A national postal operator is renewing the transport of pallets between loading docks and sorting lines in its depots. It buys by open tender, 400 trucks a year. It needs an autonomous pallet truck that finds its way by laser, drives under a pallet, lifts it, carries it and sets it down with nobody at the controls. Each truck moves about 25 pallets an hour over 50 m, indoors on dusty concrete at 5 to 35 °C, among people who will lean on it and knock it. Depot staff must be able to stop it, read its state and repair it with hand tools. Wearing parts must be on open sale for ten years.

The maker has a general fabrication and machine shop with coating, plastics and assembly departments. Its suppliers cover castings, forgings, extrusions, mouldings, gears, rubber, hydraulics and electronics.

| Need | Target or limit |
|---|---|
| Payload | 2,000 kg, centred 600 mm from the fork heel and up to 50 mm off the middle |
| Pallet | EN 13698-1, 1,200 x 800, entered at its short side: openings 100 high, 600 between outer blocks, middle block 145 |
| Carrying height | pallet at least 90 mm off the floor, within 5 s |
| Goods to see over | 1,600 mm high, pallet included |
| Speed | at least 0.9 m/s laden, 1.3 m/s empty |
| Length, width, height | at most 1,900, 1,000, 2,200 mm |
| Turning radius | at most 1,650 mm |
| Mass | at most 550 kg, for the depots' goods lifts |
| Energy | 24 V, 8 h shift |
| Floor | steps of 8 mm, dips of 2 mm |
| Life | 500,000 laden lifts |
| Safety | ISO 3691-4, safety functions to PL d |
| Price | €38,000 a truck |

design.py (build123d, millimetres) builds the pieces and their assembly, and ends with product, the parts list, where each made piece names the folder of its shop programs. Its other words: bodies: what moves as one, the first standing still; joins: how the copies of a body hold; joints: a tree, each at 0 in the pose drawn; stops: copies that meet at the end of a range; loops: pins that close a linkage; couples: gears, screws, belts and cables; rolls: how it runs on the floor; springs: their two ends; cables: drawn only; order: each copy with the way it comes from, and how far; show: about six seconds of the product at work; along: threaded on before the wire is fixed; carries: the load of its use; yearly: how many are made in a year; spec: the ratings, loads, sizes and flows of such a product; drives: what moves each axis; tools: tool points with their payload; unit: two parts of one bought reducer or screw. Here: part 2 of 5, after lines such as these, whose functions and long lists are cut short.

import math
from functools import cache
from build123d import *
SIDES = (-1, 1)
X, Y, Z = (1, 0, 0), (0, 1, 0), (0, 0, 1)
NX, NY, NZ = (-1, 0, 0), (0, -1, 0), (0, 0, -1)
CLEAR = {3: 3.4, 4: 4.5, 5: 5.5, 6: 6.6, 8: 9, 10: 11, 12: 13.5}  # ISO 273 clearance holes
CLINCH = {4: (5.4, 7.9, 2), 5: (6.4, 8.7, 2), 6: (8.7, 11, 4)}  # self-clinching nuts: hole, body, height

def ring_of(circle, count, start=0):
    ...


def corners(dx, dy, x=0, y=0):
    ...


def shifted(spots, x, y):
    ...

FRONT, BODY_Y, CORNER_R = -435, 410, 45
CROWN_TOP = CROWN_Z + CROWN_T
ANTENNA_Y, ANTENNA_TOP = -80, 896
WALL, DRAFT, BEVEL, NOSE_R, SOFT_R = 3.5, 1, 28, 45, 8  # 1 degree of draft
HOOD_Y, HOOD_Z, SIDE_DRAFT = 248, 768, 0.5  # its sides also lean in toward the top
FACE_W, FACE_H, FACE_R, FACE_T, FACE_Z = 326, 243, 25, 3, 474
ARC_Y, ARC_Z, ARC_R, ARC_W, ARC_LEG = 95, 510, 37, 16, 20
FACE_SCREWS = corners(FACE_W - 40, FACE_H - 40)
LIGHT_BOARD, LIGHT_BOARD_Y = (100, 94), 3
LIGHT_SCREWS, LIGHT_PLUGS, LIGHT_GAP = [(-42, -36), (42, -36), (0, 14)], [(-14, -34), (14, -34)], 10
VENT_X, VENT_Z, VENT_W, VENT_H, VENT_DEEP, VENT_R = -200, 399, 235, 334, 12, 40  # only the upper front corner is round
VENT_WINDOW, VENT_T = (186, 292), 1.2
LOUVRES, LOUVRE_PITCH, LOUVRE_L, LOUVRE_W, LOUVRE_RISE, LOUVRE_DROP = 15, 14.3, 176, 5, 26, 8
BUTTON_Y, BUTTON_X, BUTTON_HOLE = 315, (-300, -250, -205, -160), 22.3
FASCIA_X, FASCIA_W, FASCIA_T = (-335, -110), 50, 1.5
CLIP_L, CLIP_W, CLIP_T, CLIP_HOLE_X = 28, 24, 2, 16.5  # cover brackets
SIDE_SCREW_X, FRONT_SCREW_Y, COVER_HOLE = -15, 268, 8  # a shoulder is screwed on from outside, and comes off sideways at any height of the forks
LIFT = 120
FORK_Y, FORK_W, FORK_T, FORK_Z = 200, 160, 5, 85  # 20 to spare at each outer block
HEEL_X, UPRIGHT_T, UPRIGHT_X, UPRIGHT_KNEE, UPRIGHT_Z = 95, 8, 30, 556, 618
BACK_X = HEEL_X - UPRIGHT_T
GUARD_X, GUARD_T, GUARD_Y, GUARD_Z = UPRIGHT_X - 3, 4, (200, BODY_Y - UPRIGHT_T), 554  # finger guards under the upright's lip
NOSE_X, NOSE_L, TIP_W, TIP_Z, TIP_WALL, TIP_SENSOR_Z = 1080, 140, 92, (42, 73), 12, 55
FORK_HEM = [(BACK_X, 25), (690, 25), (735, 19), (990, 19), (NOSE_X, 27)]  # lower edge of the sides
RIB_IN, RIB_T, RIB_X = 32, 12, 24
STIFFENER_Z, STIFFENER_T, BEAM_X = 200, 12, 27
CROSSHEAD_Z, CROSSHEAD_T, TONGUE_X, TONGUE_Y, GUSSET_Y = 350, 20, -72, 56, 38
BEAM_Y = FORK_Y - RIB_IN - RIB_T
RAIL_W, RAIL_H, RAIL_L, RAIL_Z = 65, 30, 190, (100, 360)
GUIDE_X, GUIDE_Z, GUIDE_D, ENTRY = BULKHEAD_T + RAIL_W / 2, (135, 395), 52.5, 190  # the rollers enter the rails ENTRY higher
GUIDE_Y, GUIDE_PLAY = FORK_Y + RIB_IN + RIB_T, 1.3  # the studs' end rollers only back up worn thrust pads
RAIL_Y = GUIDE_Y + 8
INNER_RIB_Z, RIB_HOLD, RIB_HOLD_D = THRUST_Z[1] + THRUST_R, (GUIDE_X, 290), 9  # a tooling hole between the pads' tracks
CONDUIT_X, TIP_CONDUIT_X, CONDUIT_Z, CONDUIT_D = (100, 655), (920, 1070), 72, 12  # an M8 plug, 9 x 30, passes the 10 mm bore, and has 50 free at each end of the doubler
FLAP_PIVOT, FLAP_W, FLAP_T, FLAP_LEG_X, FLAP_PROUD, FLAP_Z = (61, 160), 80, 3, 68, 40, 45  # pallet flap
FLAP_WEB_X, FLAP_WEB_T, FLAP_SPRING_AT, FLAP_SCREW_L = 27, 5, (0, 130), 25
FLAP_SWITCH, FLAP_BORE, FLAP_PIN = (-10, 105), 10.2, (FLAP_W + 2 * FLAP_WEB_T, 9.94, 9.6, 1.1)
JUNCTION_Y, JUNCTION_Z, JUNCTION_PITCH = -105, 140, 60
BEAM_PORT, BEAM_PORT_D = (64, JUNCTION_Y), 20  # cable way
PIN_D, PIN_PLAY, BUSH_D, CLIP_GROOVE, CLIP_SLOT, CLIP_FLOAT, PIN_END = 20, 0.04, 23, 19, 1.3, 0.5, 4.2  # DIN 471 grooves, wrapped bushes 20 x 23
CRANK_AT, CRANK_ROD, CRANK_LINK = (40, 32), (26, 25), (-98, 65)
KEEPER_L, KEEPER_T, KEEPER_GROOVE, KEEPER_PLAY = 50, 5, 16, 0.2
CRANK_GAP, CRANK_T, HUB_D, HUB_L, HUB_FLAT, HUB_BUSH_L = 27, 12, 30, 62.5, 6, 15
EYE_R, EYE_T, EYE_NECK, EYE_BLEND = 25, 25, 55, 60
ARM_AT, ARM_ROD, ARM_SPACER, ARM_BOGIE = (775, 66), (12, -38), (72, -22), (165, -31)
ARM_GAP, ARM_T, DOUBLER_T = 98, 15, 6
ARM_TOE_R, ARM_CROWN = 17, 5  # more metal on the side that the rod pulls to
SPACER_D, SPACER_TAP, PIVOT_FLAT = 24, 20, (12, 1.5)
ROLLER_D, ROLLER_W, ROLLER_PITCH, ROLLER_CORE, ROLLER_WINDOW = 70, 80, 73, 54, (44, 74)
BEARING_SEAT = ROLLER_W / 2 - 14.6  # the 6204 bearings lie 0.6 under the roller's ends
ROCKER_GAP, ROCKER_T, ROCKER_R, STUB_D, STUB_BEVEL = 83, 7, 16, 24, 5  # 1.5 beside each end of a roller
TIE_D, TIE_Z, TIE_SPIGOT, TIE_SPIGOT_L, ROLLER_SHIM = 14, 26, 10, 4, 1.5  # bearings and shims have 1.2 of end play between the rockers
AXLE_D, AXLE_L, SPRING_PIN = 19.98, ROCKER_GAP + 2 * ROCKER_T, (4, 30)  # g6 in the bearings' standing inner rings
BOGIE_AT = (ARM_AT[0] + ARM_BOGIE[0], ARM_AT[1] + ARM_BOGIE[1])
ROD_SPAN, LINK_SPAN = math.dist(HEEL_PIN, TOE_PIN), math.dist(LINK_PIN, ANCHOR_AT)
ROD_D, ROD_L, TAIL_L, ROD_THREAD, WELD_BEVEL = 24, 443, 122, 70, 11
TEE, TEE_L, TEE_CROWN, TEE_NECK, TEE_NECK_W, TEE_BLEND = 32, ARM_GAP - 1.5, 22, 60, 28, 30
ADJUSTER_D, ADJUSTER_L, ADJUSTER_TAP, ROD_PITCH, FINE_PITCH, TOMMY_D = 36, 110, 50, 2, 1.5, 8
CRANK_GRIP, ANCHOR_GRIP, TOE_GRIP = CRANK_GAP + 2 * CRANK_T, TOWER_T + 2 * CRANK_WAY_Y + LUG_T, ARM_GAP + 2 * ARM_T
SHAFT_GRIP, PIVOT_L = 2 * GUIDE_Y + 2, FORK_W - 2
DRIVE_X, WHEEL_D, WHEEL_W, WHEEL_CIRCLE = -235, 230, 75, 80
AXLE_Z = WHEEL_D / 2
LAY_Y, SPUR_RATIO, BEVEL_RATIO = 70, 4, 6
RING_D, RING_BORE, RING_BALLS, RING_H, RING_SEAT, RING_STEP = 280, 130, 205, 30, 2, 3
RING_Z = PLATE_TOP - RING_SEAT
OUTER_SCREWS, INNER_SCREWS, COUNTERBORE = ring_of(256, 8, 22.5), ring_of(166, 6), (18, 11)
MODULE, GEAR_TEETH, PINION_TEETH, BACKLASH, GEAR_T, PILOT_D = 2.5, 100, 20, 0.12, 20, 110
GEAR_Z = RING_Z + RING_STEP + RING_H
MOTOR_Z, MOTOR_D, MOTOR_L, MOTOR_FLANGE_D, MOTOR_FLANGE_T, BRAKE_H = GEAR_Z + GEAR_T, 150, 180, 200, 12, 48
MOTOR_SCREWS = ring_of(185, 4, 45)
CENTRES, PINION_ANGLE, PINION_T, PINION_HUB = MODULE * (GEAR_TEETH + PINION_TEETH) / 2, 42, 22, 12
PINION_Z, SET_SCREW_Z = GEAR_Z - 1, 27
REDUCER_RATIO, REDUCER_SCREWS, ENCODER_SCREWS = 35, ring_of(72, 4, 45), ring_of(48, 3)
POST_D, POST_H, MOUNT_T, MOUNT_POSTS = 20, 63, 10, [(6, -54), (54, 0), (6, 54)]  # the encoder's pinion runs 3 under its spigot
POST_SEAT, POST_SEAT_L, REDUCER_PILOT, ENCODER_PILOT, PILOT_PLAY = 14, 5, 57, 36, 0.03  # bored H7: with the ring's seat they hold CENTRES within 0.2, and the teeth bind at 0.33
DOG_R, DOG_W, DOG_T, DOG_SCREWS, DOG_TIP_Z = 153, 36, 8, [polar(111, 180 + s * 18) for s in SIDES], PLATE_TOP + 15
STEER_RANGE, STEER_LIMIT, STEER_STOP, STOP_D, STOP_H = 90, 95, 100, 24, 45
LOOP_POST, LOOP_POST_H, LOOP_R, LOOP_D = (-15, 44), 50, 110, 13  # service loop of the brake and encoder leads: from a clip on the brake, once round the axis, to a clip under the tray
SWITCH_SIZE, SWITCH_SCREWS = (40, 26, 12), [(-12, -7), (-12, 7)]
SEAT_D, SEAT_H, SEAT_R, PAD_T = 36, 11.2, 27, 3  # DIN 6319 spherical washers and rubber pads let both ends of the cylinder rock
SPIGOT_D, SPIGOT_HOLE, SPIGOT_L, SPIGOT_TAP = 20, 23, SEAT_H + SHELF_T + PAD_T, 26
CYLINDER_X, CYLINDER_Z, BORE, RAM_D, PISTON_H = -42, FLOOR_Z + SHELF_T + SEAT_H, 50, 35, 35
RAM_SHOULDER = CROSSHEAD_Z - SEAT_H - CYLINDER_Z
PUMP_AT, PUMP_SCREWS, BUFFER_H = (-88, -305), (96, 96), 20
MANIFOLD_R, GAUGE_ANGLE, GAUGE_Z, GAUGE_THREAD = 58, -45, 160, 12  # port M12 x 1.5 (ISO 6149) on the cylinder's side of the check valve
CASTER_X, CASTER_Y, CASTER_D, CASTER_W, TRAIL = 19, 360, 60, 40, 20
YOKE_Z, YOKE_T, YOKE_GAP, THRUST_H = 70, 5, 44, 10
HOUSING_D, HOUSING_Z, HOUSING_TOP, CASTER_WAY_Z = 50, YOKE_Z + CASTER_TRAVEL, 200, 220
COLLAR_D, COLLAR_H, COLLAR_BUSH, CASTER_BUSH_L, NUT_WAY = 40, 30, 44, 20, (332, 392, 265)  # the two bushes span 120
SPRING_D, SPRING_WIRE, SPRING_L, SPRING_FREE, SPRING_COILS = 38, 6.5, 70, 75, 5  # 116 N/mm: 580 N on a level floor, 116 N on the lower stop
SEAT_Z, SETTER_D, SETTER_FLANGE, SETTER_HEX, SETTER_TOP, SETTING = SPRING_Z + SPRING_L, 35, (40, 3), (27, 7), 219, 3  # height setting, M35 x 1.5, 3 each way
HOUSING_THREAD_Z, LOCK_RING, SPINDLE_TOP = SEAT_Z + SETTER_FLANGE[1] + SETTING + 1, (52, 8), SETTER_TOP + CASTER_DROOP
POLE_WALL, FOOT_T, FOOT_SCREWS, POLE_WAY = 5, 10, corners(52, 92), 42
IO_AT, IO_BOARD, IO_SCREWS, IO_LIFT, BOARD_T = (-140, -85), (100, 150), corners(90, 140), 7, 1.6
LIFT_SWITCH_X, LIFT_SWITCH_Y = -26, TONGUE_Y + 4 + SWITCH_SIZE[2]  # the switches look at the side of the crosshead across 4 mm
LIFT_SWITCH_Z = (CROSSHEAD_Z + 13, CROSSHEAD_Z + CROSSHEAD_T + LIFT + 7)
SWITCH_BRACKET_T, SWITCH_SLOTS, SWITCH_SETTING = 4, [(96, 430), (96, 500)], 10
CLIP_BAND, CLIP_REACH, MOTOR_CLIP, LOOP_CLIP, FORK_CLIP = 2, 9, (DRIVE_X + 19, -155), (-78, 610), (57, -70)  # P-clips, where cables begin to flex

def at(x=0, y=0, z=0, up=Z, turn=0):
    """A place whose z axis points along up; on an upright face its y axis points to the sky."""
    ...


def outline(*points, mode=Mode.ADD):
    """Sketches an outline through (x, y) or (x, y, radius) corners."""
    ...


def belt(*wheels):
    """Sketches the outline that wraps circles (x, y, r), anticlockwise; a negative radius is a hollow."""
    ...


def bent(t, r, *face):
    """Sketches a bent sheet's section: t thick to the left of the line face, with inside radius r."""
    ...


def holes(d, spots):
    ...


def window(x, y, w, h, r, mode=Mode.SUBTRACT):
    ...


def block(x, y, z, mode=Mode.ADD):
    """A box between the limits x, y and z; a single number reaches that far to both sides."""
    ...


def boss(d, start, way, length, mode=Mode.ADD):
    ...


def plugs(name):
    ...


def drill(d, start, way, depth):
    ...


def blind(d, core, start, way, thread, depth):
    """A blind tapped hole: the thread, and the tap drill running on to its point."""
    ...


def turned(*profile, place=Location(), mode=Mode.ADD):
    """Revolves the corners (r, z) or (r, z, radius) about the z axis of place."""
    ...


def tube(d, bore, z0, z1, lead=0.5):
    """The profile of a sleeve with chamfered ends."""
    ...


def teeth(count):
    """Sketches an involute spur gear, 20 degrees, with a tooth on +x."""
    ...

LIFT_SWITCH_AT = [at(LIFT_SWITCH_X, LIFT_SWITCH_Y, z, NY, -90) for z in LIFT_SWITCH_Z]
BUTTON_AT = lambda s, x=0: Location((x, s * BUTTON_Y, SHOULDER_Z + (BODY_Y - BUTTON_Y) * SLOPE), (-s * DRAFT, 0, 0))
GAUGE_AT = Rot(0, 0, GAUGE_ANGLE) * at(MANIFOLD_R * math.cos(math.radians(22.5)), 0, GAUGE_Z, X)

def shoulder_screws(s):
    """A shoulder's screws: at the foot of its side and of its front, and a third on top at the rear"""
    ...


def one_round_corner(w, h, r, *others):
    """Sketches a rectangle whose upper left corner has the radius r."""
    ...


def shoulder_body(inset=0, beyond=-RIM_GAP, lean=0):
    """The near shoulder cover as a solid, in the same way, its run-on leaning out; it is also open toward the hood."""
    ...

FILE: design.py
def shoulder(buttons):
    with BuildPart() as part:
        add(shoulder_body())
        add(shoulder_body(WALL, 10), mode=Mode.SUBTRACT)
        with BuildSketch(Plane(at(VENT_X, -BODY_Y, VENT_Z, NY))):
            RectangleRounded(*VENT_WINDOW, 6)
        extrude(amount=-VENT_DEEP - 2 * WALL, mode=Mode.SUBTRACT)
        with Locations(*(BUTTON_AT(-1, x) for x in buttons)):
            Cylinder(BUTTON_HOLE / 2, 4 * WALL, mode=Mode.SUBTRACT)
        with Locations(*shoulder_screws(-1)):
            Cylinder(COVER_HOLE / 2, 4 * WALL, mode=Mode.SUBTRACT)
    return part.part


def make_near_shoulder():
    return shoulder(BUTTON_X)


def make_far_shoulder():
    """Vent and stop button on the far side"""
    with BuildPart() as part:
        add(mirror(shoulder(BUTTON_X[:1]), Plane.XZ, mode=Mode.PRIVATE))
    return part.part


@cache
def make_vent_panel():
    with BuildPart() as part:
        with BuildSketch():
            one_round_corner(VENT_W - 2 * VENT_DEEP - 4, VENT_H - 2 * VENT_DEEP - 4, VENT_R - VENT_DEEP - 2, 3)
            with Locations((0, -LOUVRE_DROP / 2)), GridLocations(0, LOUVRE_PITCH, 1, LOUVRES):
                SlotOverall(LOUVRE_L, LOUVRE_W, rotation=LOUVRE_RISE, mode=Mode.SUBTRACT)
        extrude(amount=VENT_T / 2, both=True)
    return part.part


def arc_outline(play, mode):
    outer, inner = ARC_R + ARC_W / 2 + play, ARC_R - ARC_W / 2 - play
    with BuildSketch(mode=Mode.PRIVATE) as face:
        with BuildLine():
            for r in (outer, inner):
                CenterArc((0, 0), r, 0, 180)
            for s in SIDES:
                Polyline((s * outer, 0), (s * outer, -ARC_LEG - play), (s * inner, -ARC_LEG - play), (s * inner, 0))
        make_face()
    add(face.sketch, mode=mode)


def make_face_panel():
    with BuildPart() as part:
        with BuildSketch():
            RectangleRounded(FACE_W, FACE_H, FACE_R)
            with Locations(*((s * ARC_Y, ARC_Z - FACE_Z) for s in SIDES)):
                arc_outline(0.2, Mode.SUBTRACT)
            holes(CLEAR[4], FACE_SCREWS)
        extrude(amount=FACE_T)
    return part.part


@cache
def make_arc_lens():
    """Green opal acrylic, which scatters the light."""
    with BuildPart() as part:
        with BuildSketch():
            arc_outline(0, Mode.ADD)
        extrude(amount=FACE_T)
    return part.part


@cache
def make_light_board():
    with BuildPart() as part:
        with BuildSketch():
            window(0, LIGHT_BOARD_Y, *LIGHT_BOARD, 3, Mode.ADD)
            holes(3.2, LIGHT_SCREWS)
        extrude(amount=BOARD_T)
    return part.part


@cache
def make_board_foot():
    with BuildPart() as part:
        turned((0, 0), (11.5, 0), (11.5, 1.5), (3, 1.5), (3, LIGHT_GAP), (1.5, LIGHT_GAP), (1.5, 2), (0, 2))
    return part.part


@cache
def make_cover_bracket():
    """One leg is bonded to the cover; the other takes a clinch nut, or drops over a pin."""
    with BuildPart() as part:
        with BuildSketch(Plane.XZ):
            bent(CLIP_T, CLIP_T, (0, CLIP_L), (0, 0), (CLIP_L, 0))
        extrude(amount=CLIP_W / 2, both=True)
        drill(CLINCH[6][0], (CLIP_HOLE_X, 0, 0), Z, CLIP_T)
    return part.part


@cache
def make_cover_screw():
    with BuildPart() as part:
        turned((0, -10), (2.4, -10), (3, -9.4), (3, 0), (6.8, 0), (6.8, 1.2), (5, 1.2), (4.2, 2.4), (2.6, 3.3), (0, 3.3))
        socket(4, 3.3, 2.1)
    return part.part


def make_fascia():
    with BuildPart() as part:
        with BuildSketch():
            window(sum(FASCIA_X) / 2, 0, FASCIA_X[1] - FASCIA_X[0], FASCIA_W, 12, Mode.ADD)
            holes(BUTTON_HOLE, [(x, 0) for x in BUTTON_X])
        extrude(amount=FASCIA_T)
    return part.part


def panel_body(collar):
    """What all 22 mm panel controls share (IEC 60947-5-1): collar, threaded neck and contact block."""
    turned((0, -44), (10.5, -44), (10.5, -14), (11, -14), (11, 0), (14.5, 0), (14.5, collar - 1), (13.5, collar), (0, collar))
    block(7, 7, (-48, -20))


@cache
def make_stop_button():
    with BuildPart() as part:
        panel_body(2)
        turned((0, 2), (12.5, 2), (12.5, 13), (14, 14), (14, 21), (18.5, 23, 1), (18.5, 28, 2), (0, 29.5))
    return part.part


def make_reset_button():
    with BuildPart() as part:
        panel_body(20)
        turned((0, 20), (11.5, 20), (11.5, 23, 1), (0, 23.5))
    return part.part


@cache
def make_key_switch():
    with BuildPart() as part:
        panel_body(8)
        with BuildSketch(Plane.XZ):
            with Locations((0, 26)):
                Circle(11)
            window(0, 12, 8, 12, 1, Mode.ADD)
            holes(6, [(0, 30)])
        extrude(amount=1.2, both=True)
    return part.part


def make_antenna():
    foot = HOOD_Z + 2 - CROWN_TOP
    with BuildPart() as part:
        turned((0, -24), (6, -24), (6, 0), (10, 0), (10, foot, 1.5), (6, foot), (6, foot + 28), (3.5, ANTENNA_TOP - CROWN_TOP, 3), (0, ANTENNA_TOP - CROWN_TOP))
    return part.part


@cache
def make_eye_bolt():
    with BuildPart() as part:
        turned((0, -20.5), (4.95, -20.5), (6, -19.45), (6, 0), (15, 0), (15, 4.5), (14.7, 4.5), (3.36, 10), (0, 10))
        with Locations(Location((0, 0, 26), (90, 0, 0))):
            Torus(21, 6)
    return part.part


# ---------------------------------------------------------------- fork frame, one weldment

def make_upright():
    with BuildPart() as part:
        with BuildSketch(Plane.XZ):
            bent(UPRIGHT_T, 12, (HEEL_X, FORK_Z), (HEEL_X, UPRIGHT_KNEE), (HEEL_X - (UPRIGHT_Z - UPRIGHT_KNEE), UPRIGHT_Z))
        extrude(amount=BODY_Y - UPRIGHT_T, both=True)
        for s in SIDES:
            drill(4, (HEEL_X, JUNCTION_Y + s * JUNCTION_PITCH / 2, JUNCTION_Z), NX, UPRIGHT_T)
        for y, z in shifted(SWITCH_SCREWS, *FLAP_SWITCH):
            drill(4, (HEEL_X, y, z), NX, UPRIGHT_T)
    return part.part


@cache
def make_cheek():
    with BuildPart() as part:
        with BuildSketch(Plane.XZ):
            outline((UPRIGHT_X - 3, 100), (50, 80), (HEEL_X, 80), (HEEL_X, UPRIGHT_KNEE, 20), (HEEL_X - (UPRIGHT_Z - UPRIGHT_KNEE), UPRIGHT_Z), (UPRIGHT_X - 3, UPRIGHT_Z - 6))
        extrude(amount=UPRIGHT_T / 2, both=True)
    return part.part


@cache
def make_finger_guard():
    """Hangs from the upright's lip. At full lift it still reaches under the bulkhead's shoulder, so the 7 mm slit there neither opens nor closes."""
    top, side = UPRIGHT_KNEE + HEEL_X - GUARD_X - GUARD_T - UPRIGHT_T * math.sqrt(2), (GUARD_Y[1] - GUARD_Y[0]) / 2
    with BuildPart() as part:
        with BuildSketch(Plane.YZ):
            outline((-side, GUARD_Z), (side, GUARD_Z), (side, top), (-side, top))
        extrude(amount=GUARD_T)
    return part.part


@cache
def make_fork():
    """Pressed from S355MC, the cold-forming grade, which bends at one thickness."""
    side, low = FORK_W / 2, min(z for _, z in FORK_HEM)
    with BuildPart() as part:
        with BuildSketch(Plane.YZ.offset(BACK_X)):
            bent(FORK_T, FORK_T, (side, low), (side, FORK_Z), (-side, FORK_Z), (-side, low))
        extrude(amount=NOSE_X - BACK_X)
        with BuildSketch(Plane.XZ):
            outline(*FORK_HEM, (NOSE_X, FORK_Z), (BACK_X, FORK_Z))
        extrude(amount=side, both=True, mode=Mode.INTERSECT)
        with BuildSketch(Plane.XY.offset(FORK_Z)):
            for s in SIDES:
                window(BOGIE_AT[0] + s * ROLLER_PITCH / 2, 0, *ROLLER_WINDOW, 8, Mode.ADD)  # over the rollers
                window(ARM_AT[0] + 9, s * (ARM_GAP + ARM_T) / 2, 56, ARM_T + 1.6, 3, Mode.ADD)  # for the arm's bosses
        extrude(amount=-FORK_T, mode=Mode.SUBTRACT)
        drill(PIN_D, (ARM_AT[0], -side, ARM_AT[1]), Y, FORK_W)
        drill(6, (ARM_AT[0], 0, FORK_Z), NZ, FORK_T)  # set screw of the pivot pin
    return part.part


def nose_body(inset=0):
    side, tip, end = FORK_W / 2 - inset, TIP_W / 2 - inset, NOSE_L - (TIP_WALL if inset else 0)
    tip += (NOSE_L - end) * (FORK_W - TIP_W) / 2 / NOSE_L
    top = lambda x: FORK_Z - inset + (TIP_Z[1] - FORK_Z) * x / NOSE_L
    with BuildPart() as part:
        with BuildSketch():
            outline((0, -side), (end, -tip, 22 - inset), (end, tip, 22 - inset), (0, side))
        extrude(amount=FORK_Z)
        with BuildSketch(Plane.XZ):
            outline((0, 0), (NOSE_L, 0), (NOSE_L, top(NOSE_L)), (0, top(0)))
        extrude(amount=FORK_W, both=True, mode=Mode.INTERSECT)
        fillet([e for e in part.faces().sort_by(Axis.Z)[-1].edges() if e.center().X > 1], 10 - inset)
    return part.part


@cache
def make_fork_nose():
    with BuildPart() as part:
        add(nose_body())
        add(nose_body(FORK_T), mode=Mode.SUBTRACT)
        with BuildSketch(Plane.XZ):
            outline((0, 0), (NOSE_L, 0), (NOSE_L, TIP_Z[0]), (0, FORK_HEM[-1][1]))
        extrude(amount=FORK_W, both=True, mode=Mode.SUBTRACT)
        drill(12, (NOSE_L, 0, TIP_SENSOR_Z), NX, TIP_WALL)  # M12 x 1 for the tip sensor
    return part.part


@cache
def make_tip_sensor():
    with BuildPart() as part:
        turned((0, -52), (4, -52), (4, -44), (6, -44), (6, -0.5), (5.5, 0), (4.5, 0), (4.5, -0.6), (0, -0.6))
    return part.part


def rib_outline(*top):
    """Sketches a rib, which ties a fork to the upright and carries the cross shaft, up to the corners top."""
    under = FORK_Z - FORK_T
    outline((RIB_X, CRANK_AT[1]), (CRANK_AT[0], 27), (170, 27), (330, 60), (330, under), (BACK_X, under), *top)
    with Locations(CRANK_AT):
        Circle(19)
    holes(PIN_D, [CRANK_AT])


@cache
def make_rib():
    """The outer rib of a fork; it carries the guide rollers."""
    with BuildPart() as part:
        with BuildSketch(Plane.XZ):
            rib_outline((BACK_X, 490), (RIB_X, 430))
            holes(PIN_D, [(GUIDE_X, z) for z in GUIDE_Z])
        extrude(amount=RIB_T / 2, both=True)
    return part.part


@cache
def make_inner_rib():
    """The thrust pads run on its outer face, which is left bare of paint there, and greased."""
    with BuildPart() as part:
        with BuildSketch(Plane.XZ):
            rib_outline((BACK_X, INNER_RIB_Z), (RIB_X, INNER_RIB_Z, 10))
            holes(RIB_HOLD_D, [RIB_HOLD])
        extrude(amount=RIB_T / 2, both=True)
    return part.part


def make_stiffener():
    with BuildPart() as part:
        with BuildSketch():
            outline((BEAM_X, -BEAM_Y), (BACK_X, -BEAM_Y), (BACK_X, BEAM_Y), (BEAM_X, BEAM_Y))
            holes(BEAM_PORT_D, [BEAM_PORT])
        extrude(amount=STIFFENER_T)
    return part.part


def make_crosshead():
    with BuildPart() as part:
        with BuildSketch():
            outline((BACK_X, -BEAM_Y), (BACK_X, BEAM_Y), (BEAM_X, BEAM_Y), (BEAM_X, TONGUE_Y, 4), (TONGUE_X, TONGUE_Y, 10), (TONGUE_X, -TONGUE_Y, 10), (BEAM_X, -TONGUE_Y, 4), (BEAM_X, -BEAM_Y))
            holes(SPIGOT_HOLE, [(CYLINDER_X, 0)])
            holes(6, [FORK_CLIP])
            holes(BEAM_PORT_D, [BEAM_PORT])
        extrude(amount=CROSSHEAD_T)
    return part.part


@cache
def make_gusset():
    low = STIFFENER_Z + STIFFENER_T
    with BuildPart() as part:
        with BuildSketch(Plane.XZ):
            outline((BACK_X, low), (BACK_X, CROSSHEAD_Z), (TONGUE_X + 8, CROSSHEAD_Z), (TONGUE_X + 8, CROSSHEAD_Z - 25), (BEAM_X, low))
        extrude(amount=RIB_T / 2, both=True)
    return part.part


@cache
def make_doubler():
    """Supports the arm's pivot pin close to the arm, and keeps the tip sensor's lead from it; built about that pin."""
    top = FORK_Z - FORK_T - ARM_AT[1] - 0.2  # it stands at the start of the fork's bend
    with BuildPart() as part:
        with BuildSketch(Plane.XZ):
            outline((-70, top), (-70, 0), (-30, -18), (25, -18), (55, -8), (95, -8), (95, top))
            holes(PIN_D, [(0, 0)])
        extrude(amount=DOUBLER_T / 2, both=True)
    return part.part


def conduit(start, end):
    with BuildPart() as part:
        with BuildSketch(Plane.YZ.offset(start)):
            Circle(CONDUIT_D / 2)
            holes(CONDUIT_D - 2, [(0, 0)])
        extrude(amount=end - start)
    return part.part


@cache
def make_conduit():
    return conduit(*CONDUIT_X)


@cache
def make_tip_conduit():
    return conduit(*TIP_CONDUIT_X)


@cache
def make_guide_stud():
    """A combined bearing's stud."""
    reach = RAIL_Y + RAIL_H - 6 - GUIDE_Y - GUIDE_PLAY
    with BuildPart() as part:
        turned((0, -26), (9, -26), (10, -25), (10, 0), (18, 0), (18, 8.9), (14.95, 8.9), (14.95, 27.1), (18, 27.1), (18, 28.5), (12, 28.5), (12, reach - 1), (8, reach), (0, reach))
    return part.part


@cache
def make_guide_roller():
    """Takes the tilt of the fork frame."""
    with BuildPart() as part:
        turned((15, 9), (GUIDE_D / 2, 9, 1), (GUIDE_D / 2, 27, 2), (15, 27))
    return part.part


def make_switch_bracket():
    """Holds the two lift switches; its slots set their height."""
    low, high = LIFT_SWITCH_Z[0] - 25, LIFT_SWITCH_Z[1] + 25
    with BuildPart() as part:
        with BuildSketch(Plane.XY.offset(low)):
            bent(SWITCH_BRACKET_T, SWITCH_BRACKET_T, (LIFT_SWITCH_X - 18, LIFT_SWITCH_Y), (0, LIFT_SWITCH_Y), (0, SWITCH_SLOTS[0][0] + 16))
        extrude(amount=high - low)
        with BuildSketch(Plane.YZ):
            with Locations(*SWITCH_SLOTS):
                SlotCenterToCenter(SWITCH_SETTING, CLEAR[6], rotation=90)
        extrude(amount=-SWITCH_BRACKET_T, mode=Mode.SUBTRACT)
        for place in LIFT_SWITCH_AT:
            for spot in SWITCH_SCREWS:
                drill(4, (place * Pos(*spot)).position, Y, SWITCH_BRACKET_T)
    return part.part


# ---------------------------------------------------------------- pallet flap

def make_flap():
    """Reaches under the upright to meet the pallet's middle block. It rests 4 mm from its switch and leaves it 30 mm before the heel; a pallet at the heel swings it 25 degrees."""
    knee, face = FORK_Z - FLAP_T, HEEL_X + FLAP_PROUD - FLAP_T
    with BuildPart() as part:
        with BuildSketch(Plane.XZ):
            bent(FLAP_T, FLAP_T, (FLAP_LEG_X, FLAP_PIVOT[1]), (FLAP_LEG_X, knee), (face, knee), (face, FLAP_Z))
        extrude(amount=FLAP_W / 2 - 5, both=True)
    return part.part


def make_flap_tube():
    with BuildPart() as part:
        with BuildSketch(Plane.XZ):
            Circle(FLAP_LEG_X - FLAP_PIVOT[0])
            holes(FLAP_BORE, [(0, 0)])
        extrude(amount=FLAP_W / 2 - 0.5, both=True)
    return part.part


def make_flap_bracket():
    side, low = FLAP_W / 2 + FLAP_WEB_T, FLAP_SPRING_AT[1] - 10
    with BuildPart() as part:
        with BuildSketch(Plane.XY.offset(low)):
            bent(FLAP_WEB_T, FLAP_WEB_T, (BACK_X, side), (FLAP_WEB_X, side), (FLAP_WEB_X, -side), (BACK_X, -side))
        extrude(amount=FLAP_PIVOT[1] + 14 - low)
        drill(10, (FLAP_PIVOT[0], -side, FLAP_PIVOT[1]), Y, 2 * side)
        drill(5, (FLAP_WEB_X, *FLAP_SPRING_AT), X, FLAP_WEB_T)
    return part.part


def make_flap_pin():
    return grooved_pin(*FLAP_PIN)


def coil(d, wire, length):
    with BuildPart() as part:
        turned((d / 2 - wire, 0), (d / 2, 0), (d / 2, length), (d / 2 - wire, length))
    return part.part


FLAP_SPRING = (9, 1, FLAP_LEG_X - FLAP_WEB_X - FLAP_WEB_T)


def make_flap_spring():
    return coil(*FLAP_SPRING)


@cache
def make_proximity_switch():
    """It senses through its top, at the end away from the lead."""
    length, width, height = SWITCH_SIZE
    with BuildPart() as part:
        with BuildSketch():
            RectangleRounded(length, width, 2)
        extrude(amount=height)
        with Locations(*((x, y, height) for x, y in SWITCH_SCREWS)):
            CounterBoreHole(CLEAR[4] / 2, 3.8, 4.5)
        plugs("Proximity switch")
    return part.part


def make_junction_box():
    with BuildPart() as part:
        with BuildSketch():
            RectangleRounded(JUNCTION_PITCH + 12, 30, 4)
            holes(CLEAR[4], [(s * JUNCTION_PITCH / 2, 0) for s in SIDES])
        extrude(amount=4)
        block(24, 15, (4, 24))
        plugs("Junction box")
    return part.part


# ---------------------------------------------------------------- lift linkage

def pin_profile(grip, d=PIN_D - PIN_PLAY, groove=CLIP_GROOVE, slot=CLIP_SLOT):
    """A pin with a circlip groove each side of grip."""
    r, end, seat = d / 2, grip / 2 + PIN_END, grip / 2 + CLIP_FLOAT
    half = [(r, seat), (groove / 2, seat), (groove / 2, seat + slot), (r, seat + slot), (r, end - 0.8), (r - 0.8, end), (0, end)]
    return [(u, -z) for u, z in half[::-1]] + half


def grooved_pin(*sizes):
    with BuildPart() as part:
        turned(*pin_profile(*sizes))
    return part.part


def make_cross_shaft():
    return grooved_pin(SHAFT_GRIP)


@cache
def make_crank_pin():
    return grooved_pin(CRANK_GRIP)


@cache
def make_anchor_pin():
    """Goes in from inside the tower, whose wall begins at z = 0; the keeper stands in its groove."""
    r, groove, head, tip = (PIN_D - PIN_PLAY) / 2, KEEPER_GROOVE / 2, -2 * KEEPER_T, ANCHOR_GRIP + 2
    with BuildPart() as part:
        turned((0, head), (r - 0.8, head), (r, head + 0.8), (r, -KEEPER_T - KEEPER_PLAY), (groove, -KEEPER_T - KEEPER_PLAY), (groove, KEEPER_PLAY), (r, KEEPER_PLAY), (r, tip - 1.5), (r - 1.5, tip), (0, tip))
    return part.part


@cache
def make_keeper():
    """Built about the anchor pin, which its fork embraces."""
    with BuildPart() as part:
        with BuildSketch(Plane.XZ):
            outline((12, -15, 3), (12, 15, 3), (-KEEPER_L - 10, 10, 8), (-KEEPER_L - 10, -10, 8))
            with Locations((10, 0)):
                SlotCenterToCenter(20, KEEPER_GROOVE + 2 * KEEPER_PLAY, mode=Mode.SUBTRACT)
            holes(CLEAR[6], [(-KEEPER_L, 0)])
        extrude(amount=KEEPER_T / 2, both=True)
    return part.part


@cache
def make_toe_pin():
    return grooved_pin(TOE_GRIP)


@cache
def make_pivot_pin():
    """The set screw stands on a flat on top, where the rod's pull bends the pin least."""
    r, (wide, deep) = (PIN_D - PIN_PLAY) / 2, PIVOT_FLAT
    with BuildPart() as part:
        turned(*tube(2 * r, 0, -PIVOT_L / 2, PIVOT_L / 2, 1))
        with BuildSketch(Plane.YZ):
            window(r - deep + 5, 0, 10, wide, 1, Mode.ADD)
        extrude(amount=r, both=True, mode=Mode.SUBTRACT)
    return part.part


@cache
def make_crank_plate():
    with BuildPart() as part:
        with BuildSketch(Plane.XZ):
            belt((0, 0, 20), (*CRANK_ROD, 22), (1, 135, -80), (*CRANK_LINK, 18))  # the hollow clears the anchor pin at full lift
            holes(HUB_D + 0.4, [(0, 0)])
            holes(PIN_D, [CRANK_ROD, CRANK_LINK])
        extrude(amount=CRANK_T / 2, both=True)
    return part.part


@cache
def make_crank_hub():
    """Between the crank's plates its +y side is milled away for the rod's eye."""
    with BuildPart() as part:
        turned(*tube(HUB_D, BUSH_D, -HUB_L / 2, HUB_L / 2))
        block(HUB_D, (HUB_FLAT, HUB_D), CRANK_GAP / 2, Mode.SUBTRACT)
    return part.part


@cache
def make_link():
    with BuildPart() as part:
        with BuildSketch(Plane.XZ):
            belt((0, 0, 20), (LINK_SPAN, 0, 20))
            holes(BUSH_D, [(0, 0), (LINK_SPAN, 0)])
        extrude(amount=EYE_T / 2, both=True)
    return part.part


@cache
def make_rod_eye():
    with BuildPart() as part:
        with BuildSketch(Plane.XZ) as shape:
            Circle(EYE_R)
            Rectangle(EYE_NECK, EYE_T, align=(Align.MIN, Align.CENTER))
            fillet(shape.vertices().filter_by_position(Axis.X, 1, EYE_R - 1), EYE_BLEND)
            holes(BUSH_D, [(0, 0)])
        extrude(amount=EYE_T / 2, both=True)
    return part.part


def rod_bar(length):
    """Coned to a point at z = 0, so that its weld fills the whole section (80 MPa at the rated load); threaded at the other end."""
    r = ROD_D / 2
    with BuildPart() as part:
        turned((0, 0), (r - WELD_BEVEL, 0), (r, WELD_BEVEL), (r, length - 1.6), (r - 1.6, length), (0, length))
    return part.part


@cache
def make_pull_rod():
    return rod_bar(ROD_L)


@cache
def make_rod_tail():
    return rod_bar(TAIL_L)


@cache
def make_rod_adjuster():
    """M24 x 2 on the rod, M24 x 1.5 on the tail: a turn with a tommy bar alters the length by 0.5 mm, and levels the fork's tip."""
    with BuildPart() as part:
        turned(*tube(ADJUSTER_D, 0, 0, ADJUSTER_L, 1))
        drill(ROD_D - ROD_PITCH, (0, 0, 0), Z, ADJUSTER_L)
        drill(ROD_D, (0, 0, 0), Z, ADJUSTER_TAP)
        blind(ROD_D, ROD_D - FINE_PITCH, (0, 0, ADJUSTER_L), NZ, ADJUSTER_TAP, ADJUSTER_TAP + 4)
        drill(TOMMY_D, (0, -ADJUSTER_D / 2, ADJUSTER_L / 2), Y, ADJUSTER_D)
    return part.part

@cache
def make_rod_tee():
    """Its neck gathers the pull from both bushes, so that the tail's weld at the neck's end is in plain tension."""
    half = [(TEE_CROWN, TEE_L / 2), (-TEE / 2, TEE_L / 2), (-TEE / 2, TEE_NECK_W / 2, TEE_BLEND), (-TEE_NECK, TEE_NECK_W / 2)]
    with BuildPart() as part:
        with BuildSketch():
            outline(*half, *((x, -y, *r) for x, y, *r in half[::-1]))
        extrude(amount=TEE / 2, both=True)
        drill(BUSH_D, (0, -TEE_L / 2, 0), Y, TEE_L)
    return part.part


@cache
def make_arm_cheek():
    """Built about its pivot."""
    with BuildPart() as part:
        with BuildSketch(Plane.XZ):
            belt((0, 0, 18.5), (ARM_ROD[0] - ARM_CROWN, ARM_ROD[1], ARM_TOE_R), (*ARM_ROD, ARM_TOE_R), (85, -102, -58), (*ARM_BOGIE, 17.5))
            holes(BUSH_D, [(0, 0), ARM_BOGIE])
            holes(PIN_D, [ARM_ROD])
            holes(CLEAR[10], [ARM_SPACER])
        extrude(amount=ARM_T / 2, both=True)
    return part.part


@cache
def make_arm_spacer():
    with BuildPart() as part:
        turned(*tube(SPACER_D, 0, -ARM_GAP / 2, ARM_GAP / 2))
        for s in SIDES:
            blind(10, 8.5, (0, 0, s * ARM_GAP / 2), (0, 0, -s), SPACER_TAP, SPACER_TAP + 6)
    return part.part


@cache
def make_rocker():
    """Its stub is welded in, and its inner (-y) face is then milled flat over the weld. Two rockers and a tie make a bogie; each rocker pins one axle."""
    reach = ROLLER_PITCH / 2
    with BuildPart() as part:
        with BuildSketch(Plane.XZ):
            belt((-reach, 0, ROCKER_R), (reach, 0, ROCKER_R), (0, TIE_Z, TIE_SPIGOT / 2 + 5))
            holes(PIN_D, [(s * reach, 0) for s in SIDES])
            holes(STUB_D + 0.1, [(0, 0)])
            holes(TIE_SPIGOT + 0.1, [(0, TIE_Z)])
        extrude(amount=ROCKER_T / 2, both=True)
        drill(SPRING_PIN[0], (reach, 0, -ROCKER_R), Z, 3 * ROCKER_R)
    return part.part


STUB_L, STUB_HEAD = (TOE_GRIP - ROCKER_GAP) / 2, ROCKER_T + 0.2


@cache
def make_bogie_stub():
    """Its head passes right through the rocker, and is welded to it round the bevel at z = 0."""
    r, head = (PIN_D - PIN_PLAY) / 2, STUB_D / 2
    with BuildPart() as part:
        turned((0, 0), (head - STUB_BEVEL, 0), (head, STUB_BEVEL), (head, STUB_HEAD), (r, STUB_HEAD), (r, STUB_L - 1), (r - 1, STUB_L), (0, STUB_L))
    return part.part


@cache
def make_bogie_tie():
    """Its turned shoulders set the gap between the rockers; it ends inside them, and is plug-welded from outside."""
    r, shoulder, end = TIE_SPIGOT / 2, ROCKER_GAP / 2, ROCKER_GAP / 2 + TIE_SPIGOT_L
    half = [(TIE_D / 2, shoulder), (r, shoulder), (r, end - 0.5), (r - 0.5, end), (0, end)]
    with BuildPart() as part:
        turned(*[(u, -z) for u, z in half[::-1]], *half)
    return part.part


@cache
def make_roller_axle():
    """With the forks up and its spring pin driven out, it pushes out sideways."""
    with BuildPart() as part:
        turned(*tube(AXLE_D, 0, -AXLE_L / 2, AXLE_L / 2))
        drill(SPRING_PIN[0], (0, -AXLE_D / 2, (AXLE_L - ROCKER_T) / 2), Y, AXLE_D)
    return part.part


@cache
def make_roller_core():
    half = [(20.5, BEARING_SEAT), (23.49, BEARING_SEAT), (23.49, ROLLER_W / 2 - 0.5), (24, ROLLER_W / 2), (ROLLER_CORE / 2, ROLLER_W / 2)]  # N7 seats for 6204 bearings
    with BuildPart() as part:
        turned(*[(r, -z) for r, z in half[::-1]], *half)
    return part.part


def tread(d, bore, width, r):
    with BuildPart() as part:
        turned((bore / 2, -width / 2), (d / 2, -width / 2, r), (d / 2, width / 2, r), (bore / 2, width / 2))
    return part.part


@cache
def make_roller_tread():
    return tread(ROLLER_D, ROLLER_CORE, ROLLER_W, 2)


# ---------------------------------------------------------------- casters, built about the swivel axis

@cache
def make_caster_housing(thread=SETTER_D):
    r, bush, core = HOUSING_D / 2, COLLAR_BUSH / 2, thread / 2
    with BuildPart() as part:
        turned((bush + 0.5, HOUSING_Z), (r - 0.5, HOUSING_Z), (r, HOUSING_Z + 0.5), (r, HOUSING_TOP - 1), (r - 1, HOUSING_TOP), (core, HOUSING_TOP),
               (core, HOUSING_THREAD_Z), (bush - 1, HOUSING_THREAD_Z), (bush - 1, HOUSING_Z + CASTER_BUSH_L), (bush, HOUSING_Z + CASTER_BUSH_L), (bush, HOUSING_Z + 0.5))
    return part.part


def setter_blank():
    (flange, t), (across, head), r, relief = SETTER_FLANGE, SETTER_HEX, SETTER_D / 2, SETTER_D / 2 - 1.2
    neck, bush, bore, corner = SETTER_TOP - head, BUSH_D / 2, PIN_D / 2 + 0.5, across / 2 + 2.5
    turned((bush + 0.5, SEAT_Z), (flange / 2 - 0.5, SEAT_Z), (flange / 2, SEAT_Z + 0.5), (flange / 2, SEAT_Z + t), (relief, SEAT_Z + t), (relief, SEAT_Z + t + 3), (r, SEAT_Z + t + 3), (r, neck - r + corner),
           (corner, neck), (corner, SETTER_TOP - 0.5), (corner - 0.5, SETTER_TOP), (bore, SETTER_TOP), (bore, SEAT_Z + CASTER_BUSH_L), (bush, SEAT_Z + CASTER_BUSH_L), (bush, SEAT_Z + 0.5))


@cache
def make_caster_setter():
    """Carries the spring's seat, the upper bush and the lower stop, so that a turn sets the caster 1.5 higher or lower. Drawn at mid-setting: on a level floor
    the caster under the battery is set 1.2 lower and the other 1.2 higher, until both bogies carry the same."""
    across, head = SETTER_HEX
    with BuildPart() as part:
        setter_blank()
        with BuildSketch(Plane.XY.offset(SETTER_TOP)):
            Circle(SETTER_D)
            RegularPolygon(across / 2, 6, major_radius=False, mode=Mode.SUBTRACT)
        extrude(amount=-head, mode=Mode.SUBTRACT)
    return part.part


@cache
def make_lock_ring():
    d, height = LOCK_RING
    with BuildPart() as part:
        turned((SETTER_D / 2, 0), (d / 2 - 4, 0), (d / 2, 2.3), (d / 2, height), (SETTER_D / 2, height))
        with Locations((0, 0, height / 2)), PolarLocations(d / 2, 4):
            Box(4, 5, height, mode=Mode.SUBTRACT)
    return part.part


@cache
def make_caster_collar():
    """Stands on the yoke, carries the thrust bearing, and runs in the housing's lower bush."""
    with BuildPart() as part:
        turned(*tube(COLLAR_D - 0.06, PIN_D, 0, COLLAR_H))
    return part.part


SPINDLE_PROFILE = [(0, YOKE_Z - YOKE_T), (7.3, YOKE_Z - YOKE_T), (7.8, YOKE_Z - YOKE_T + 0.5), (7.8, YOKE_Z), ((PIN_D - PIN_PLAY) / 2, YOKE_Z), ((PIN_D - PIN_PLAY) / 2, SPINDLE_TOP - 1),
                   (PIN_D / 2 - 1, SPINDLE_TOP), (4.7, SPINDLE_TOP), (4.7, SPINDLE_TOP + 3), (6, SPINDLE_TOP + 3), (6, SPINDLE_TOP + 16), (4.7, SPINDLE_TOP + 17.3), (0, SPINDLE_TOP + 17.3)]


@cache
def make_caster_spindle():
    with BuildPart() as part:
        turned(*SPINDLE_PROFILE)
    return part.part


@cache
def make_caster_yoke():
    side, axle = YOKE_GAP / 2 + YOKE_T, CASTER_D / 2
    with BuildPart() as part:
        with BuildSketch(Plane.YZ.offset(-20)):
            bent(YOKE_T, YOKE_T, (side, axle - 12), (side, YOKE_Z), (-side, YOKE_Z), (-side, axle - 12))
        extrude(amount=TRAIL + 32)
        with BuildSketch(Plane.XZ):
            outline((-20, YOKE_Z), (-20, YOKE_Z - 24), (TRAIL - 8, axle - 12, 8), (TRAIL + 12, axle - 12, 10), (TRAIL + 12, YOKE_Z))
        extrude(amount=side, both=True, mode=Mode.INTERSECT)
        drill(16, (0, 0, YOKE_Z), NZ, YOKE_T)
        drill(8.2, (TRAIL, -side, axle), Y, 2 * side)
    return part.part


@cache
def make_caster_spring():
    return coil(SPRING_D, SPRING_WIRE, SPRING_L)


@cache
def make_caster_tread():
    return tread(CASTER_D, 42, CASTER_W, 4)


@cache
def make_caster_hub():
    with BuildPart() as part:
        turned(*tube(42, 16, -CASTER_W / 2 + 1, CASTER_W / 2 - 1, 1))
    return part.part


@cache
def make_caster_sleeve():
    end, hub = YOKE_GAP / 2, CASTER_W / 2 - 0.9
    with BuildPart() as part:
        turned((4.05, -end), (9.5, -end), (9.5, -hub), (7.97, -hub), (7.97, hub), (9.5, hub), (9.5, end), (4.05, end))
    return part.part


# ---------------------------------------------------------------- drive and steering, built about the steering axis

AXLE = at(0, 0, AXLE_Z, Y)  # z along the wheel's axle, toward the gearbox
INNER_Z = RING_Z + RING_STEP
SPUR_Z = (241, 255)


def make_slewing_outer_ring():
    r, mid = RING_BALLS / 2 + 0.5, (RING_Z + INNER_Z + RING_H) / 2
    with BuildPart() as part:
        turned((r, RING_Z), (RING_D / 2 - 1, RING_Z), (RING_D / 2, RING_Z + 1), (RING_D / 2, RING_Z + RING_H - 1), (RING_D / 2 - 1, RING_Z + RING_H), (r, RING_Z + RING_H), (r, mid + 7), (r + 7, mid), (r, mid - 7))
        with Locations(*((x, y, RING_Z + RING_H) for x, y in OUTER_SCREWS)):
            CounterBoreHole(CLEAR[8] / 2, 7, 9)
    return part.part


def make_slewing_inner_ring():
    r, mid = RING_BALLS / 2 - 0.5, (RING_Z + INNER_Z + RING_H) / 2
    with BuildPart() as part:
        turned((RING_BORE / 2 + 1, INNER_Z), (r, INNER_Z), (r, mid - 7.9), (r + 7.9, mid), (r, mid + 7.9), (r, GEAR_Z), (RING_BORE / 2, GEAR_Z), (RING_BORE / 2, INNER_Z + 1))
        with Locations(*((x, y, GEAR_Z) for x, y in INNER_SCREWS)):
            Hole(CLEAR[10] / 2)
    return part.part


def make_gearbox_housing():
    with BuildPart() as part:
        turned((0, 234), (96, 234), (100, 240), (100, INNER_Z), (RING_BORE / 2 - 0.03, INNER_Z), (RING_BORE / 2 - 0.03, GEAR_Z - 2), (RING_BORE / 2 - 1, GEAR_Z - 1),
               (PILOT_D / 2 - 0.03, GEAR_Z - 1), (PILOT_D / 2 - 0.03, GEAR_Z + 9), (PILOT_D / 2 - 1, GEAR_Z + 10), (0, GEAR_Z + 10))
        boss(126, (0, LAY_Y, 234), Z, 26)  # case of the helical wheel
        with BuildSketch(Plane.XZ.offset(-44)):
            belt((0, AXLE_Z, 76), (34, 230, 10), (-34, 230, 10))
        extrude(amount=-68)
        turned((0, 24), (46, 24), (52, 44), (52, 112), (44, 120), (0, 120), place=AXLE)
        turned((0, 24), (31, 24), (31, 34), (40, 34), (40, 54), (36, 54), (36, 58), (69, 58), (69, 96), (28, 96), (28, 98), (31, 98), (31, 115.25), (0, 115.25), place=AXLE, mode=Mode.SUBTRACT)
        drill(116, (0, LAY_Y, SPUR_Z[0] - 2), Z, 18)
        drill(32, (0, 0, SPUR_Z[0] - 2), Z, 100)
        drill(47.1, (0, 0, 265.9), Z, 14.2)
        drill(30.1, (0, LAY_Y, AXLE_Z + 45), Z, 82)
        for x, y in INNER_SCREWS:
            drill(10, (x, y, INNER_Z), NZ, 21)
    return part.part


def make_gearbox_input():
    """The helical pinion on a keyed sleeve with its bearing; drawn at its pitch circle"""
    r = LAY_Y / (1 + SPUR_RATIO) - 0.1
    with BuildPart() as part:
        turned((0, SPUR_Z[0]), (r, SPUR_Z[0]), (r, 266), (23.5, 266), (23.5, 280), (15.95, 280), (15.95, GEAR_Z + 8), (10, GEAR_Z + 8), (10, 283), (0, 283))
        block((0, 12.8), 3, (283, GEAR_Z + 8), Mode.SUBTRACT)
    return part.part


def make_gearbox_layshaft():
    """Helical wheel and spiral bevel pinion, drawn at their pitch surfaces"""
    r = LAY_Y * SPUR_RATIO / (1 + SPUR_RATIO) - 0.1
    with BuildPart() as part:
        turned((0, AXLE_Z + 47), (47 / BEVEL_RATIO, AXLE_Z + 47), (66 / BEVEL_RATIO, AXLE_Z + 66), (11, AXLE_Z + 72), (15, AXLE_Z + 72), (15, SPUR_Z[0]), (r, SPUR_Z[0]), (r, SPUR_Z[1]), (0, SPUR_Z[1]))
    return part.part


def make_gearbox_output():
    """Hub, shaft and crown wheel; z is the axle."""
    pitch = lambda r: (r, LAY_Y + r / BEVEL_RATIO + 0.3)
    with BuildPart() as part:
        turned((0, -4), (24, -4), (24.95, -3), (24.95, 6), (52, 6), (52, 22), (19.97, 22), (19.97, 54), (24, 54), (24, 84), (45, 84), pitch(47), pitch(66), (66, 93), (19, 93), (19, 98), (14.97, 98), (14.97, 113), (0, 113))
        for x, y in ring_of(WHEEL_CIRCLE, 5):
            drill(12, (x, y, 6), Z, 16)
    return part.part


def ring(d, bore, width):
    with BuildPart() as part:
        turned(*tube(d, bore, 0, width, 0.3))
    return part.part


def make_drive_rim():
    half = WHEEL_W / 2
    with BuildPart() as part:
        turned((25, -6), (70, -6, 4), (80, -half), (95, -half), (95, half), (80, half), (70, 6, 4), (25, 6))
        with Locations(*((x, y, 0) for x, y in ring_of(WHEEL_CIRCLE, 5))):
            Hole(CLEAR[12] / 2)
    return part.part


def make_drive_tyre():
    return tread(WHEEL_D, 190, WHEEL_W, 6)


def make_ring_gear():
    with BuildPart() as part:
        with BuildSketch():
            teeth(GEAR_TEETH)
            holes(PILOT_D, [(0, 0)])
            holes(8, MOTOR_SCREWS + DOG_SCREWS)
        extrude(amount=GEAR_T)
        with Locations(*((x, y, GEAR_T) for x, y in INNER_SCREWS)):
            CounterBoreHole(CLEAR[10] / 2, COUNTERBORE[0] / 2, COUNTERBORE[1])
    return part.part


def pinion(hub, bore, keyed):
    with BuildPart() as part:
        with BuildSketch():
            teeth(PINION_TEETH)
        extrude(amount=PINION_T)
        boss(hub, (0, 0, PINION_T), Z, PINION_HUB)
        drill(bore, (0, 0, 0), Z, PINION_T + PINION_HUB)
        if keyed:
            block((0, bore / 2 + 2.8), 3, (0, PINION_T + PINION_HUB), Mode.SUBTRACT)  # DIN 6885 keyway 6 x 6
        drill(5, (0, 0, SET_SCREW_Z), X, hub)
    return part.part


STEERING_PINION, ENCODER_PINION = (40, 20), (28, 10)  # hub, bore


def make_steering_pinion():
    return pinion(*STEERING_PINION, True)


def make_encoder_pinion():
    return pinion(*ENCODER_PINION, False)


def make_steering_dog():
    """Passes over the limit switches, and ends the steering at the stop posts."""
    reach, foot, neck = DOG_R + DOG_T / 2, 46, DOG_W / 2
    with BuildPart() as part:
        with BuildSketch(Plane.XZ):
            bent(DOG_T, 15, (-80, MOTOR_Z + DOG_T), (-reach, MOTOR_Z + DOG_T), (-reach, DOG_TIP_Z))
        extrude(amount=foot, both=True)
        with BuildSketch(Plane.XY.offset(DOG_TIP_Z)):
            outline((-80, foot), (-118, foot, 8), (-128, neck, 6), (-reach, neck), (-reach, -neck), (-128, -neck, 6), (-118, -foot, 8), (-80, -foot))
            holes(MOTOR_FLANGE_D + 2, [(0, 0)])
            holes(CLEAR[8], DOG_SCREWS)
        extrude(amount=MOTOR_Z + DOG_T - DOG_TIP_Z, mode=Mode.INTERSECT)
    return part.part


@cache
def make_post():
    """Its spigots stand in the seats of drive plate and mount."""
    r, spigot, reach = POST_D / 2, (POST_SEAT - PILOT_PLAY) / 2, POST_SEAT_L - 1
    half = [(0, -reach), (spigot - 0.5, -reach), (spigot, 0.5 - reach), (spigot, 0), (r - 0.5, 0), (r, 0.5)]
    with BuildPart() as part:
        turned(*half, *((u, POST_H - z) for u, z in half[::-1]))
        drill(CLEAR[8], (0, 0, -reach), Z, POST_H + 2 * reach)
    return part.part


@cache
def make_stop_post():
    with BuildPart() as part:
        turned(*tube(STOP_D, 0, 0, STOP_H))
        drill(CLEAR[12], (0, 0, 0), Z, STOP_H)
    return part.part


def mount_blank(pilot):
    with BuildPart() as part:
        with BuildSketch():
            belt((0, 0, 43), *((x, y, 13) for x, y in MOUNT_POSTS))
            holes(pilot, [(0, 0)])
        extrude(amount=MOUNT_T)
    return part.part


def mount_plate(pilot, screws, size):
    """Its pilot and the seats of its posts are bored in one set-up."""
    with BuildPart() as part:
        add(mount_blank(pilot))
        for x, y in screws:
            drill(CLEAR[size], (x, y, 0), Z, MOUNT_T)
        with Locations(*(at(x, y, 0, NZ) for x, y in MOUNT_POSTS)):
            CounterBoreHole(CLEAR[8] / 2, POST_SEAT / 2, POST_SEAT_L)
    return part.part


def make_motor_mount():
    return mount_plate(REDUCER_PILOT, REDUCER_SCREWS, 6)


def make_encoder_mount():
    return mount_plate(ENCODER_PILOT, ENCODER_SCREWS, 4)


def make_traction_motor():
    top = MOTOR_L
    with BuildPart() as part:
        turned((10.05, -3.5), (PILOT_D / 2 - 0.5, -3.5), (PILOT_D / 2 - 0.03, -3), (PILOT_D / 2 - 0.03, 0), (MOTOR_FLANGE_D / 2, 0), (MOTOR_FLANGE_D / 2, MOTOR_FLANGE_T), (MOTOR_D / 2 - 5, MOTOR_FLANGE_T), (MOTOR_D / 2 - 5, top - 14),
               (MOTOR_D / 2, top - 14), (MOTOR_D / 2, top, 3), (10.05, top), (10.05, top - 16), (40.5, top - 16), (40.5, 20), (10.05, 20))
        with BuildSketch(Plane.XY.offset(MOTOR_FLANGE_T)):
            with PolarLocations(MOTOR_D / 2 - 3, 24):
                Rectangle(6, 5)
        extrude(amount=top - 14 - MOTOR_FLANGE_T)
        block((-MOTOR_D / 2 - 34, -MOTOR_D / 2 + 6), 34, (top - 80, top - 14))  # terminal box
        plugs("Traction motor")
        with Locations(*((x, y, 0) for x, y in MOTOR_SCREWS)):
            Hole(CLEAR[8] / 2, MOTOR_FLANGE_T)
    return part.part


def make_traction_rotor():
    """Shaft with its key, magnets and the brake's disc."""
    with BuildPart() as part:
        turned((0, -48), (9, -48), (10, -47), (10, 20.2), (30, 20.2), (40, 34), (40, MOTOR_L - 30), (30, MOTOR_L - 16.2), (10, MOTOR_L - 16.2), (10, MOTOR_L + 0.3), (47, MOTOR_L + 0.3), (47, MOTOR_L + 9),
               (10, MOTOR_L + 9), (10, MOTOR_L + BRAKE_H), (5, MOTOR_L + BRAKE_H), (5, MOTOR_L + BRAKE_H + 20), (0, MOTOR_L + BRAKE_H + 20))
        block((0, 12.5), 3, (-44, -14))
    return part.part


def make_traction_brake():
    with BuildPart() as part:
        turned((50, 0), (64, 0), (64, 16), (62, 16), (62, 17), (64, 17), (64, BRAKE_H, 2), (17, BRAKE_H), (17, 9.3), (50, 9.3))
        for x, y in ring_of(112, 3):
            boss(10, (x, y, BRAKE_H), Z, 6)
        for x, y in ring_of(84, 2, 135):  # these screws release the brake of a dead truck
            boss(13, (x, y, BRAKE_H), Z, 8)
        plugs("Traction brake")
        drill(6, (*LOOP_POST, BRAKE_H), NZ, 12)
    return part.part


def make_traction_encoder():
    with BuildPart() as part:
        turned((12, 0), (29, 0), (29, 26, 2), (0, 26), (0, 22), (5.1, 22), (5.1, 2), (12, 2))
        plugs("Traction encoder")
    return part.part


def make_steering_reducer():
    pilot = (REDUCER_PILOT - PILOT_PLAY) / 2
    with BuildPart() as part:
        turned((10.05, -3), (pilot - 0.5, -3), (pilot, -2.5), (pilot, 0), (41, 0), (41, 74), (34, 78), (34, 90), (7.05, 90), (7.05, 72), (33, 72), (33, 22), (10.05, 22))
        for x, y in REDUCER_SCREWS:
            drill(6, (x, y, 0), Z, 14)
    return part.part


def make_steering_output():
    """Planet carrier and keyed shaft."""
    with BuildPart() as part:
        turned((0, -40), (9.2, -40), (9.99, -39), (9.99, 22.2), (32.5, 22.2), (32.5, 71.8), (7.2, 71.8), (7.2, 40), (0, 40))
        block((0, 12.5), 3, (-37, -7))
    return part.part


def make_steering_motor():
    with BuildPart() as part:
        with BuildSketch(Plane.XY.offset(90)):
            RectangleRounded(60, 60, 8)
        extrude(amount=92)
        boss(56, (0, 0, 182), Z, 24)  # its encoder
        turned((0, 90), (7.05, 90), (7.05, 102), (16.5, 102), (16.5, 170), (7.05, 170), (7.05, 180), (0, 180), mode=Mode.SUBTRACT)
        plugs("Steering motor")
    return part.part


def make_steering_rotor():
    with BuildPart() as part:
        turned((0, 41), (7, 41), (7, 102.2), (16, 102.2), (16, 169.8), (7, 169.8), (7, 179), (0, 179))
    return part.part


def make_angle_encoder():
    pilot = (ENCODER_PILOT - PILOT_PLAY) / 2
    with BuildPart() as part:
        turned((5.05, -6), (pilot - 0.5, -6), (pilot, -5.5), (pilot, 0), (29, 0), (29, 48, 2), (0, 48), (0, 16), (9, 16), (9, 10), (5.05, 10))
        plugs("Angle encoder")
        for x, y in ENCODER_SCREWS:
            drill(4, (x, y, 0), Z, 9)
    return part.part


def make_encoder_shaft():
    with BuildPart() as part:
        turned((0, -32), (4.5, -32), (4.99, -31.5), (4.99, 10.1), (8.8, 10.1), (8.8, 15.9), (0, 15.9))
        block((4, 6), 5, (-32, -8), Mode.SUBTRACT)  # flat for the set screw
    return part.part


# ---------------------------------------------------------------- hydraulics

def make_cylinder_barrel():
    floor, gland, r = 20, 20 + PISTON_H + LIFT, SPIGOT_D / 2
    with BuildPart() as part:
        turned((0, -SPIGOT_L), (r - 1, -SPIGOT_L), (r, 1 - SPIGOT_L), (r, 0), (30, 0), (30, gland + 50, 2), (RAM_D / 2 + 0.05, gland + 50), (RAM_D / 2 + 0.05, gland), (BORE / 2, gland), (BORE / 2, floor), (8, floor), (8, 8), (0, 8))
        drill(12, (0, 0, -SPIGOT_L), Z, SPIGOT_TAP)
        plugs("Cylinder barrel")
        drill(6, (0, 0, 14), NY, 45)
    return part.part


def make_cylinder_ram():
    r, top = SPIGOT_D / 2, RAM_SHOULDER + SPIGOT_L
    with BuildPart() as part:
        turned((0, 20), (BORE / 2 - 0.05, 20), (BORE / 2 - 0.05, 20 + PISTON_H), (RAM_D / 2, 20 + PISTON_H), (RAM_D / 2, RAM_SHOULDER), (r, RAM_SHOULDER), (r, top - 1), (r - 1, top), (0, top))
        drill(12, (0, 0, top), NZ, SPIGOT_TAP)
    return part.part


SEAT_CONE = 7.5, 15.5  # the seat's height, and the radius at which its 120 degree cone begins
SEAT_BALL_Z = SEAT_CONE[0] - SEAT_CONE[1] * math.tan(math.radians(30)) + SEAT_R / math.cos(math.radians(30))


@cache
def make_conical_seat():
    (high, rim), bore = SEAT_CONE, 11.6
    with BuildPart() as part:
        turned((bore, 0), (SEAT_D / 2, 0), (SEAT_D / 2, high), (rim, high), (bore, high - (rim - bore) * math.tan(math.radians(30))))
    return part.part


@cache
def make_spherical_washer():
    """Built as it lies in its seat."""
    with BuildPart() as part:
        turned((10.5, 0), (SEAT_D / 2, 0), (SEAT_D / 2, SEAT_H), (10.5, SEAT_H))
        with Locations((0, 0, SEAT_BALL_Z)):
            Sphere(SEAT_R, mode=Mode.INTERSECT)
    return part.part


def make_power_unit():
    """Tank, manifold with gear pump and valves, motor and its contactor."""
    with BuildPart() as part:
        with BuildSketch():
            RectangleRounded(PUMP_SCREWS[0] + 20, PUMP_SCREWS[1] + 20, 8)
            holes(CLEAR[6], corners(*PUMP_SCREWS))
        extrude(amount=4)
        turned((0, 4), (55, 4, 6), (55, 135), (0, 135))
        with BuildSketch(Plane.XY.offset(135)):
            RegularPolygon(MANIFOLD_R, 8, rotation=22.5)
        extrude(amount=50)
        turned((0, 185), (54, 185), (54, 345, 8), (0, 345))
        boss(18, (0, -50, 160), NY, 16)  # relief valve
        block((-88, -50), 22, (270, 325))
        plugs("Power unit")
        drill(12, GAUGE_AT.position, tuple(-Plane(GAUGE_AT).z_dir), GAUGE_THREAD + 2)
    return part.part


def make_pressure_switch():
    with BuildPart() as part:
        turned((0, -GAUGE_THREAD), (5, -GAUGE_THREAD), (6, 1 - GAUGE_THREAD), (6, 0), (10, 0), (10, 40, 2), (0, 40))
        hexagon(22, 0, 10)
        plugs("Pressure switch")
    return part.part


@cache
def make_rubber_buffer():
    with BuildPart() as part:
        turned((0, -18), (3, -18), (3, 0), (10, 0), (10, BUFFER_H), (3, BUFFER_H), (3, BUFFER_H - 7), (0, BUFFER_H - 7))
    return part.part


# ---------------------------------------------------------------- pole and head

def make_pole_foot():
    with BuildPart() as part:
        with BuildSketch():
            RectangleRounded(76, 120, 10)
            holes(POLE_WAY, [(0, 0)])
            holes(CLEAR[8], FOOT_SCREWS)
        extrude(amount=FOOT_T)
    return part.part
